**Kick-off: 70 µm cell strainer for 50 mL conical tubes**

Cell-culture laboratories need to take clumps out of a suspension before counting, sorting or plating. They want a sterile, single-use strainer that sits in the mouth of a 50 mL conical tube. It is a cheap disposable, and cost matters a great deal. Plan for 2,000,000 a year.

**Use**
- Pass single cells and hold back anything above 70 µm, with no way round the filter.
- Hold at least 8 mL above the filter, with at least 300 mm² of filtering area.
- Drain a full load of water, saline or culture medium without stalling, even when the tube's neck is wet.
- Seat under its own weight, and lift off with one gloved hand.
- Keep fingers off everything that enters the tube.
- Stand on a bench without the filter touching it.
- Stack on a second strainer, coarse over fine, engaged by at least 4 mm, and still drain.

**Fits**
- Tube necks vary by maker: bore 27 to 28 mm, thread 31 to 33 mm across.
- Each strainer is packed in a pocket of 55 x 42 x 25 mm.

**Loads and environment**
- 5 N down anywhere on the part that the user holds, and 2 N from a pipette tip on the filter.
- 4 to 37 °C, gravity only, never centrifuged.
- Irradiated in its pack at about 25 kGy.
- No adhesive may touch the sample.
- Blue, our colour code for 70 µm.
- No more than 3 g.

**Maker**
We are a clean-room plastics moulder. Our tools open along one line, without side actions. There is no labour for joining pieces after the press, only for inspection and packing.

# The design

**What the tube leaves me**

The narrowest bore is 27 mm and the widest thread 33 mm. Whatever enters the tube must pass the first, and whatever hangs outside must clear the second.

A cup that fits the bore has about 460 mm² inside, so 8 mL needs some 17.5 mm of depth. A wider cup standing above the rim could be shallower, but it would still need a spigot to locate it and a funnel to bring the liquid in. I hang the cup in the tube, where one wall does both jobs.

The cup is 21.5 mm high with a 25.2 mm mouth. It holds about 8.9 mL above the filter. The head is 19.4 mm, or 190 Pa of water.

**Filter in the floor**

Filter panels in the cup's side would add area, but the floor is enough. A 21 mm opening gives 346 mm², so the side stays plain.

The filter is woven polyester with 70 µm openings and 50 µm threads. The open share is (70/120)², about a third. The cloth is bought on the roll and blanked into 23.4 mm discs on a steel-rule die, which suits a plain round outline.

**Joining cloth to cup without a second operation**

Adhesive is ruled out, and heat-sealing the disc into a finished cup would add a station after the press. I mould the body round the disc instead. The body is medical polypropylene, whose melt stays below polyester's melting point of about 255 °C. It runs through the weave and locks the edge mechanically.

The tool is cut 1.6% large for shrinkage, so its opening has a radius of 10.67 mm. A centred disc of 11.7 mm radius has about 1 mm buried. Above the cloth the seat is an unbroken ring, sloped on top so that it drains inward. Below are twelve lips of 22° each. The gaps between them are the prints of pads that carry the cloth in the tool, and four stops centre it. The upper half of the tool pinches a narrow ring of cloth just inside the opening, to keep melt out of the filter.

The body shrinks and the cloth does not. If all of that becomes slack, 0.34 mm of extra length over 21 mm sags √(3 × 21 × 0.34 / 8), about 1.6 mm. The cloth therefore sits 2 mm above the foot.

**Keeping fingers off the cup**

A bare cup with a rim would save roughly 1.2 g, but a hand closing round it would touch the wall that enters the tube. I hang a skirt from a 1 mm flange, outside the thread. Its bore runs from 34.2 mm under the flange to 34.8 mm near the bottom, with a lead-in below that. With the strainer centred, it clears a 33 mm thread by 0.8 mm a side at the tightest place. Nine ribs on each side, 0.4 mm proud, give gloves a grip.

For lifting there is a handle about 10 mm long. A flat tab 10 mm wide and 1 mm thick, level with the flange, would see 5 N × 10.4 mm = 52 N·mm at its root. That is 31 MPa, about where polypropylene yields. An upright fin, 15.85 mm high and about 1 mm thick on average, sees 1.2 MPa from the same load. It is blended into the skirt at R2.5.

**Letting the air out**

Wet cloth blocks air, so air displaced from the tube needs its own way out, or the flow stalls. Four ribs on the cup, 26.6 mm across at the rim, centre it in the bore. With the flange only 1.5 mm above the rim, the cup wall would stand 0.43 mm clear of a 27 mm bore.

That gap is too small when wet. A film of medium at 0.055 N/m holds 2 × 0.055 / 0.00043, about 255 Pa, which is more than a full cup's 190 Pa. At 0.7 mm it holds about 157 Pa and blows clear. Water or saline, at 0.072 N/m, holds about 206 Pa there and does not.

Slimming the whole cup to get 0.7 mm would cost about 0.4 mL and some filter area, and water would still hold. I hang the cup 8 mm higher instead, on four pads 9.5 mm high. Its cone then leaves 0.86 mm all round at the rim, where water holds 2 × 0.072 / 0.00086, about 167 Pa, and medium about 128 Pa. If the strainer shifts sideways, the gap narrows on one side and widens on the other.

The pads hold the flange off the tube's rim so that air can cross it, and end 1.5 mm short of the skirt so that it can pass round them. Three slots in the skirt, opposite the fin, reach 4 mm above the rim, and the air leaves there or under the skirt. One wide window would let a fingertip through to the cup. The slots are about 4 mm wide at the bottom and 2.3 mm at the top, or up to 6 mm between the rounded corners at the skirt's edge, and the cup stands 5 mm behind them.

**Stacking**

The foot of one strainer must enter the mouth of the next. With only 0.6° of draft the foot would be about 26 mm across, too big for a 25.2 mm mouth. The cup is therefore a 3° cone with a 24.1 mm foot, 24.4 mm over its ribs.

Four thin ribs end in 45° shoulders, which land on the rounded mouth below after 4.7 mm. The centring ribs swell only above that height, so that they clear the mouth. The upper skirt then stands 0.8 mm above the lower flange. Without the shoulders the skirt's thin edge would land there and close much of the air's way out.

**One straight-pull tool**

The upper half forms the bore, the outside of the skirt, the grip ribs and the fin. The lower half forms the ring channel for the tube's neck, the slots and the outside of the cup. Skirt and fin widen downward and the bore narrows downward, so the upper half pulls free. The channel widens downward and the cup's outside narrows, so the lower half does too. The slots' sides slant 5° so that the halves shut off cleanly. Most walls are 0.6 to 1 mm. The gate goes on the fin's top, far from wetted faces.

**Order of work**

1. Blank the disc.
2. Lay it between the stops on the lower core and close the tool.
3. Inject, cool and eject.
4. Inspect by camera for holes, wrinkles and flash.
5. Seal in the pack and irradiate.

**Check against the brief**

- **70 µm, no bypass:** the cloth's opening is 70 µm nominal, which leaves nothing for the weave's tolerance, so its largest opening must be agreed with the weaver. The moulded joint is to be tested.
- **8 mL:** met as drawn, 8.9 mL to the brim. The thicker wall that the air grooves need may take no more than 0.8 mL, which is still to be shown.
- **300 mm²:** met as drawn, 346 mm², or about 330 mm² after the pinched ring. The air grooves required below, and the smaller opening they bring, may take no more than 30 mm², which is still to be shown.
- **Draining when wet:** to be tested with water, saline and medium. A full cup's 190 Pa should clear the 0.86 mm gap, where water holds 167 Pa. A load of 8 mL stands 17.6 mm deep, or 173 Pa, and clears it only narrowly. Below about 17 mm of water, or 13 mm of medium, a film can hold and stall the rest. The air grooves must therefore run up past the tube's rim, at a depth to be worked out, and the tests must show that the last of the load drains too.
- **Seating:** met. There is 0.4 mm of play in a 27 mm bore, and the pads stop it after 11 mm. Whether it sits steadily at that depth is to be tested.
- **Lifting off:** to be tested. Hooked under the fin without a pinch, the strainer cocks and may stick.
- **Fingers off the cup:** missed at the foot, and met only when held by fin or ribs. The slots keep fingertips out, but the 5.5 mm of cup below the skirt stays within reach of a careless hand. Stacking needs the bare foot, so I ask the buyer whether it may stay.
- **Filter off the bench:** met, with about 0.4 mm left at full slack.
- **Stacking by 4 mm:** met, 4.7 mm. Draining in a stack is missed, because the 0.3 mm gap between the cups can be wetted shut, and a film of medium there holds about 370 Pa. Water gives way to an 8 mL load only across 0.83 mm or more, so the foot needs air grooves over 0.53 mm deep. They reach the cloth's buried edge and would leave under 0.07 mm of the cup's 0.6 mm wall. The disc and its opening must therefore shrink, and the wall thicken inward, by amounts to be worked out and tested.
- **Tube necks:** met from 27 to 28 mm bore, which the 26.6 mm ribs enter, and up to 33 mm thread, where the skirt is at least 34.6 mm inside.
- **Pocket:** met, 46.3 x 36.8 x 21.5 mm in 55 x 42 x 25 mm.
- **5 N on the handle:** the fin is lightly stressed; the thin skirt, flange and cup behind it are to be tested. A hand's full force would bend them. On a seated strainer, 5 N on the fin also acts outside the tube's rim, against about 0.12 N of cup and liquid, and tips it. How far, and whether it spills, must be worked out before release.
- **2 N on the filter:** to be tested. I estimate 1.5 N/mm in a cloth that bears about 8 N/mm.
- **4 to 37 °C and 25 kGy:** to be tested on the chosen grade, at the thinnest walls. That the dose leaves the packed strainer sterile is to be validated.
- **No adhesive, blue:** met, as the body's own melt holds the cloth and is coloured blue.
- **3 g:** met as drawn, about 2.7 g worked out from the walls. The thicker wall may add no more than 0.3 g, which is still to be shown.
- **Cost and 2,000,000 a year:** not costed. One shot makes the joint, and the number of cavities sets the output. That number, the cycle and the means of loading discs are to be settled and priced first.

The model that follows still lacks the grooves, with their smaller disc and thicker wall. I hold its release for them, as they change the tool, for the tipping and costing still to be worked out, and for the buyer's answer on the bare foot.

design.py (build123d, millimetres) builds the pieces and their assembly, and ends with product, the parts list, where each made piece names the folder of its shop programs. Its other words: bodies: what moves as one, the first standing still; joins: how the copies of a body hold; order: each copy with the way it comes from, and how far; carries: the load of its use; yearly: how many are made in a year; spec: the ratings, loads, sizes and flows of such a product.

FILE: design.py
"""Cell strainer, 70 um, for 50 mL conical tubes: a polypropylene body moulded round a polyester mesh."""
from math import radians, tan

from build123d import *


HEIGHT = 21.5
DRAFT = 0.6
EDGE_R = 0.3
ROOT_R = 0.3

# Flange and skirt: 34.2 to 34.8 inside, to pass over the thread of a 50 mL conical tube even when cocked
FLANGE_R = 17.85
FLANGE_T = 1
SKIRT_H = 16
SKIRT_WALL = 0.6  # at the lower edge; it thickens toward the flange
SKIRT_BORE_DRAFT = 1.2
SKIRT_LEAD_H = 1
SKIRT_LEAD_W = 0.2

# Vent slots in the skirt, opposite the fin: they reach past the tube's rim, and are too narrow for a fingertip
SLOT_W = 4  # at the skirt's lower edge, before the corners are rounded
SLOT_H = 9.5
SLOT_PITCH = 7
SLOT_SLANT = 5
SLOT_R = 0.8

# Cup: one straight cone, 26.6 over its ribs at the rim of a 50 mL conical tube
MOUTH_R = 12.6
MOUTH_LEAD_R = 0.5
FOOT_R = 12.05
CUP_WALL = 0.6
FOOT_WALL = 0.5  # the drip rim under the mesh

# Fin
FIN_REACH = 28.4
FIN_T = 1.2
FIN_DROP = 0.15
FIN_CORNER_R = 1.2
FIN_BLEND_R = 2.5
FIN_BLEND_SUNK = 0.1

# Grip ribs
SIDES = (-90, 90)
GRIP_RIBS = 9
GRIP_PITCH = 6
GRIP_H = 13.5
GRIP_W = 1
GRIP_PROUD = 0.4
GRIP_FLANK = 15
GRIP_RUNOUT = 0.8

# Air rises between the ribs, crosses the tube's rim between the pads, and leaves by the slots
SPACERS = 4
SPACER_W = 1.4
SPACER_PROUD = 0.15  # at the foot
SPACER_FLANK = 30
CREST_R = 13.3  # at the tube's rim
PAD_W = 0.8
PAD_H = 9.5  # hangs the cup where its cone leaves a gap wide enough to blow clear when wet
PAD_REACH = 15.6  # over the tube's rim, but short of the skirt, so that air passes round
PAD_DRAFT = 1

# Two ribs on each side end in a shoulder, which stands in the mouth of a second strainer
STACK_DEPTH = 4.7
STACK_RIB_R = 13.2  # lower than the spacer ribs, so that it doesn't wedge in a tube
STACK_RIB_W = 0.8
STACK_RIB_SPREAD = 20

# Mesh, and the seat that buries its edge
MESH_OPENING = 0.07
MESH_THREAD = 0.05
MESH_R = 11.7
MESH_Z = 2  # slack cloth still clears the bench
OPEN_R = 10.5
SEAT_LIP = 0.3
SEAT_RAMP = 0.4
SEAT_RELIEF = 0.05

# Prints of the mould's nest: pads carry the cloth's edge between the lower lips, and four stops centre it
LIPS = 12
LIP_ARC = 22
STOP_R = 11.55  # 0.04 clear of the disc before the body shrinks
STOP_T = 0.3
STOP_W = 1
STOP_H = 0.3

SLOPE = tan(radians(DRAFT))
CUP_SLOPE = (MOUTH_R + CUP_WALL - FOOT_R) / HEIGHT
SKIRT_Z = HEIGHT - SKIRT_H
SKIRT_R = FLANGE_R + SKIRT_H * SLOPE
CEILING_Z = HEIGHT - FLANGE_T
RIM_Z = CEILING_Z - PAD_H
SPACER_START = 180 / SPACERS
MESH_T = 2 * MESH_THREAD
MESH_TOP = MESH_Z + MESH_T


def cup_r(z):
    """The cup's outside radius at height z."""
    return FOOT_R + z * CUP_SLOPE


def slots_outline(reach):
    """What lies under the skirt's lower edge and its vent slots, seen along the fin, out to reach."""
    low, high = SLOT_W / 2, SLOT_W / 2 - SLOT_H * tan(radians(SLOT_SLANT))
    points = [(-reach, -reach), (reach, -reach), (reach, SKIRT_Z)]
    for middle in (SLOT_PITCH, 0, -SLOT_PITCH):
        points += [(middle + low, SKIRT_Z), (middle + high, SKIRT_Z + SLOT_H),
                   (middle - high, SKIRT_Z + SLOT_H), (middle - low, SKIRT_Z)]
    points.append((-reach, SKIRT_Z))
    with BuildSketch() as outline:
        Polygon(*points, align=None)
        fillet(outline.vertices().filter_by_position(Axis.X, -FLANGE_R, FLANGE_R), SLOT_R)
    return outline.sketch


def rib_section(r, z, width, proud, flank):
    """A rib's section at height z: width across at radius r, and as deep in the wall as it stands proud."""
    lean = proud * tan(radians(flank))
    with BuildSketch(Plane.XY.offset(z)) as section:
        Polygon((r - proud, -width / 2 - lean), (r + proud, -width / 2 + lean),
                (r + proud, width / 2 - lean), (r - proud, width / 2 + lean), align=None)
    return section.sketch


def grip_rib():
    """A rib up the skirt, which runs out on a slope."""
    with BuildPart() as rib:
        extrude(rib_section(SKIRT_R, SKIRT_Z, GRIP_W, GRIP_PROUD, GRIP_FLANK), GRIP_H, taper=DRAFT)
        top = rib.faces().sort_by(Axis.Z)[-1]
        chamfer(top.edges().sort_by(Axis.X)[-1], GRIP_PROUD + GRIP_H * SLOPE / 2, GRIP_RUNOUT, reference=top)
    return rib.part


def spacer_rib():
    """A rib that swells above the stacking depth to fit the tube, and the pad that rests on the tube's rim."""
    rim_proud = CREST_R - cup_r(RIM_Z)
    top_proud = CREST_R + PAD_H * SLOPE - cup_r(CEILING_Z)
    with BuildPart() as rib:
        loft([rib_section(cup_r(z), z, SPACER_W, proud, SPACER_FLANK)
              for z, proud in ((0, SPACER_PROUD), (STACK_DEPTH, SPACER_PROUD),
                               (RIM_Z, rim_proud), (CEILING_Z, top_proud))], ruled=True)
        with BuildSketch(Plane.XY.offset(CEILING_Z)):
            with Locations(((FOOT_R + PAD_REACH) / 2, 0)):
                Rectangle(PAD_REACH - FOOT_R, PAD_W)
        extrude(amount=-PAD_H, taper=PAD_DRAFT)
    return rib.part


def stack_rib():
    """A thin rib down the cup, whose 45 degree shoulder leads into a tube and seats in a second strainer."""
    with BuildPart() as rib:
        with BuildSketch(Plane.XY.offset(CEILING_Z)):
            with Locations(((FOOT_R + STACK_RIB_R) / 2, 0)):
                Rectangle(STACK_RIB_R - FOOT_R, STACK_RIB_W)
        extrude(amount=-CEILING_Z, taper=DRAFT)
        split(bisect_by=Plane((MOUTH_R + MOUTH_LEAD_R / 2, 0, STACK_DEPTH), z_dir=(-1, 0, 1)))
    return rib.part


def lower_lip():
    """One of the ledges under the mesh's edge."""
    with BuildPart() as lip:
        with BuildSketch(Plane.XZ):
            Polygon((OPEN_R, MESH_Z), (OPEN_R + SEAT_RELIEF, MESH_Z - SEAT_LIP),
                    (MESH_R, MESH_Z - SEAT_LIP - SEAT_RAMP / 2), (MESH_R, MESH_Z), align=None)
        revolve(axis=Axis.Z, revolution_arc=LIP_ARC)
    return lip.part


def mesh_stops():
    """The stepped pegs that centre the mesh in the mould, behind the spacer ribs."""
    top = MESH_Z + STOP_H
    with BuildPart() as stop:
        with BuildSketch(Plane.XZ):
            Polygon((OPEN_R, 0), (STOP_R + STOP_T + top * SLOPE, 0), (STOP_R + STOP_T, top),
                    (STOP_R + SEAT_RELIEF, top), (STOP_R, MESH_Z), (OPEN_R, MESH_Z), align=None)
        extrude(amount=STOP_W / 2, both=True)
    return [place * stop.part for place in PolarLocations(0, SPACERS, SPACER_START).local_locations]


def make_mesh():
    """Plain-woven, heat-set polyester monofilament."""
    with BuildPart() as mesh:
        with BuildSketch():
            Circle(MESH_R)
        extrude(amount=MESH_T)
    return mesh.part


def make_body():
    grip, spacer, shoulder = grip_rib(), spacer_rib(), stack_rib()
    lip, stops, slots = lower_lip(), mesh_stops(), slots_outline(FIN_REACH)
    with BuildPart() as body:
        # Fin and its blends, with a round edge along the top
        with BuildSketch(Plane.XY.offset(SKIRT_Z)) as plan:
            Circle(SKIRT_R - FIN_BLEND_SUNK)
            Rectangle(FIN_REACH, FIN_T, align=(Align.MIN, Align.CENTER))
            fillet(plan.vertices().filter_by_position(Axis.X, 0, SKIRT_R), FIN_BLEND_R)
        extrude(amount=SKIRT_H - FIN_DROP)
        draft(body.faces().sort_by(Axis.Z)[1:-1], Plane.XY.offset(SKIRT_Z), DRAFT)
        fillet(body.edges().group_by(Axis.Z)[-1].sort_by(Axis.X)[-1], FIN_CORNER_R)
        fillet(body.faces().sort_by(Axis.Z)[-1].edges().sort_by(Axis.X)[0], EDGE_R)

        # Skirt and flange, whose round edge runs on above the fin
        with BuildSketch(Plane.XZ) as skirt:
            Polygon((0, SKIRT_Z), (SKIRT_R, SKIRT_Z), (FLANGE_R, HEIGHT), (0, HEIGHT), align=None)
            fillet(skirt.vertices().group_by(Axis.Y)[-1].sort_by(Axis.X)[-1], EDGE_R)
        revolve(axis=Axis.Z)

        # Grip ribs
        for side in SIDES:
            with PolarLocations(0, GRIP_RIBS, side - (GRIP_RIBS - 1) * GRIP_PITCH / 2, GRIP_RIBS * GRIP_PITCH):
                add(grip)

        # Channel for the tube's neck, between the cup and the skirt, and the vent slots
        inside_r, lean = SKIRT_R - SKIRT_WALL, tan(radians(SKIRT_BORE_DRAFT))
        with BuildSketch(Plane.XZ) as channel:
            Polygon((0, SKIRT_Z), (inside_r + SKIRT_LEAD_W, SKIRT_Z),
                    (inside_r - SKIRT_LEAD_H * lean, SKIRT_Z + SKIRT_LEAD_H),
                    (inside_r - (CEILING_Z - SKIRT_Z) * lean, CEILING_Z), (0, CEILING_Z), align=None)
            fillet(channel.vertices().group_by(Axis.Y)[-1].sort_by(Axis.X)[-1], ROOT_R)
        revolve(axis=Axis.Z, mode=Mode.SUBTRACT)
        with BuildSketch(Plane.YZ):
            add(slots)
        extrude(amount=-FIN_REACH, mode=Mode.SUBTRACT)

        # Cup, with its stacking ribs, spacer ribs and rim pads
        with BuildSketch(Plane.XZ):
            Polygon((0, 0), (FOOT_R, 0), (cup_r(CEILING_Z), CEILING_Z), (0, CEILING_Z), align=None)
        revolve(axis=Axis.Z)
        fillet(body.edges(Select.LAST).sort_by(Axis.Z)[-1], ROOT_R)
        for side in SIDES:
            with PolarLocations(0, 2, side - STACK_RIB_SPREAD, 2 * STACK_RIB_SPREAD, endpoint=True):
                add(shoulder)
        with PolarLocations(0, SPACERS, SPACER_START):
            add(spacer)

        # Bore, with a seat that holds the mesh and drains onto it, and a drip rim below
        ramp_top, drip_r = MESH_TOP + SEAT_LIP + SEAT_RAMP, FOOT_R - FOOT_WALL
        with BuildSketch(Plane.XZ) as bore:
            Polygon((0, 0), (drip_r, 0), (drip_r - SEAT_RELIEF, MESH_Z), (MESH_R, MESH_Z), (MESH_R, MESH_TOP),
                    (OPEN_R, MESH_TOP), (OPEN_R + SEAT_RELIEF, MESH_TOP + SEAT_LIP),
                    (cup_r(ramp_top) - CUP_WALL, ramp_top), (MOUTH_R, HEIGHT), (0, HEIGHT), align=None)
            fillet(bore.vertices().filter_by_position(Axis.Y, 0, SKIRT_Z).sort_by(Axis.Y)[-1], ROOT_R)
        revolve(axis=Axis.Z, mode=Mode.SUBTRACT)
        fillet(body.faces().sort_by(Axis.Z)[-1].inner_wires()[0].edges(), MOUTH_LEAD_R)
        with PolarLocations(0, LIPS, SPACER_START + (360 / LIPS - LIP_ARC) / 2):
            add(lip)
        add(stops, mode=Mode.SUBTRACT)
    return body.part


if __name__ == "__main__":
    assembly = Compound(children=[
        Location((0, 0, 0)) * make_body(),  # Body-1
        Location((0, 0, MESH_Z)) * make_mesh(),  # Mesh-1
    ])

GRAMS = 2.7
WEIGHT = GRAMS / 100  # newtons
LIFT = 25
FIN_GRIP = [(FLANGE_R + FIN_REACH) / 2, 0, HEIGHT - SKIRT_H / 2]
BY_THE_FIN = {"grip": "Body-1", "at": FIN_GRIP, "from": 0, "source": "worked"}

product = {
    "name": "Cell strainer, 70 um, for 50 mL conical tubes",
    "yearly": 2000000,
    "pieces": {
        "Body": {"folder": "body", "material": "PP medical", "finish": "#5b94cc plastic"},
        # The mesh is a porous cloth of PET monofilament, not a film
        "Mesh": {"folder": "mesh", "material": "PET", "finish": "white fabric"},
    },
    "bodies": {"strainer": ["Body-1", "Mesh-1"]},
    "joins": [["Body-1", "Mesh-1", "overmould"]],
    # The body is moulded round the mesh in the tool, not lowered onto it
    "order": [{"put": ["Mesh-1"]}, {"put": ["Body-1"], "from": [0, 0, 1], "travel": LIFT}],
    "carries": [{"on": ["Mesh-1"], "newtons": 0.09}],  # a full cup, 9 mL
    "spec": {
        "size": [FLANGE_R + FIN_REACH, 2 * (SKIRT_R + GRIP_PROUD), HEIGHT],
        "grams": GRAMS,
        "mates": [],  # it fits the mouth of a 50 mL tube and a second strainer, which have no gauge
        "wetted": ["Body-1", "Mesh-1"],
        "meets": ["water"],  # saline and culture medium
        "range_c": [4, 37],
        # The bore is the seat's opening, of which the weave leaves a third clear
        "flows": [{"of": "water", "bar": 0.002, "in": [0, 0, CEILING_Z], "out": [0, 0, MESH_Z / 2],
                   "bore": 2 * OPEN_R}],
        "loads": [{"on": "Body-1", "newtons": 5, "way": [0, 0, -1], "at": FIN_GRIP},  # the most in routine use
                  {"on": "Mesh-1", "newtons": 2, "way": [0, 0, -1], "at": [0, 0, MESH_TOP]}],  # a pipette tip
        # The hand, not the strainer, sets the 1 N at each stop
        "acts": [
            {"act": "lift", "mate": "bench", **BY_THE_FIN, "to": LIFT,
             "by": ["weight"], "curve": [[0, WEIGHT], [LIFT, WEIGHT]]},
            {"act": "seat on tube", "mate": "tube 50", "hold": "tube 50", **BY_THE_FIN, "to": RIM_Z,
             "by": ["weight", "the pads meet the tube's rim"],
             "curve": [[0, -WEIGHT], [RIM_Z - 0.1, -WEIGHT], [RIM_Z, 1]]},
            {"act": "stack", "mate": "cell strainer", "hold": "tube 50", **BY_THE_FIN, "to": STACK_DEPTH,
             "by": ["weight", "the shoulders meet the lower mouth"],
             "curve": [[0, -WEIGHT], [STACK_DEPTH - 0.1, -WEIGHT], [STACK_DEPTH, 1]]},
            {"act": "lift off tube", "mate": "tube 50", "hold": "tube 50", **BY_THE_FIN, "to": LIFT,
             "by": ["weight"], "curve": [[0, WEIGHT], [LIFT, WEIGHT]]},
        ],
    },
}
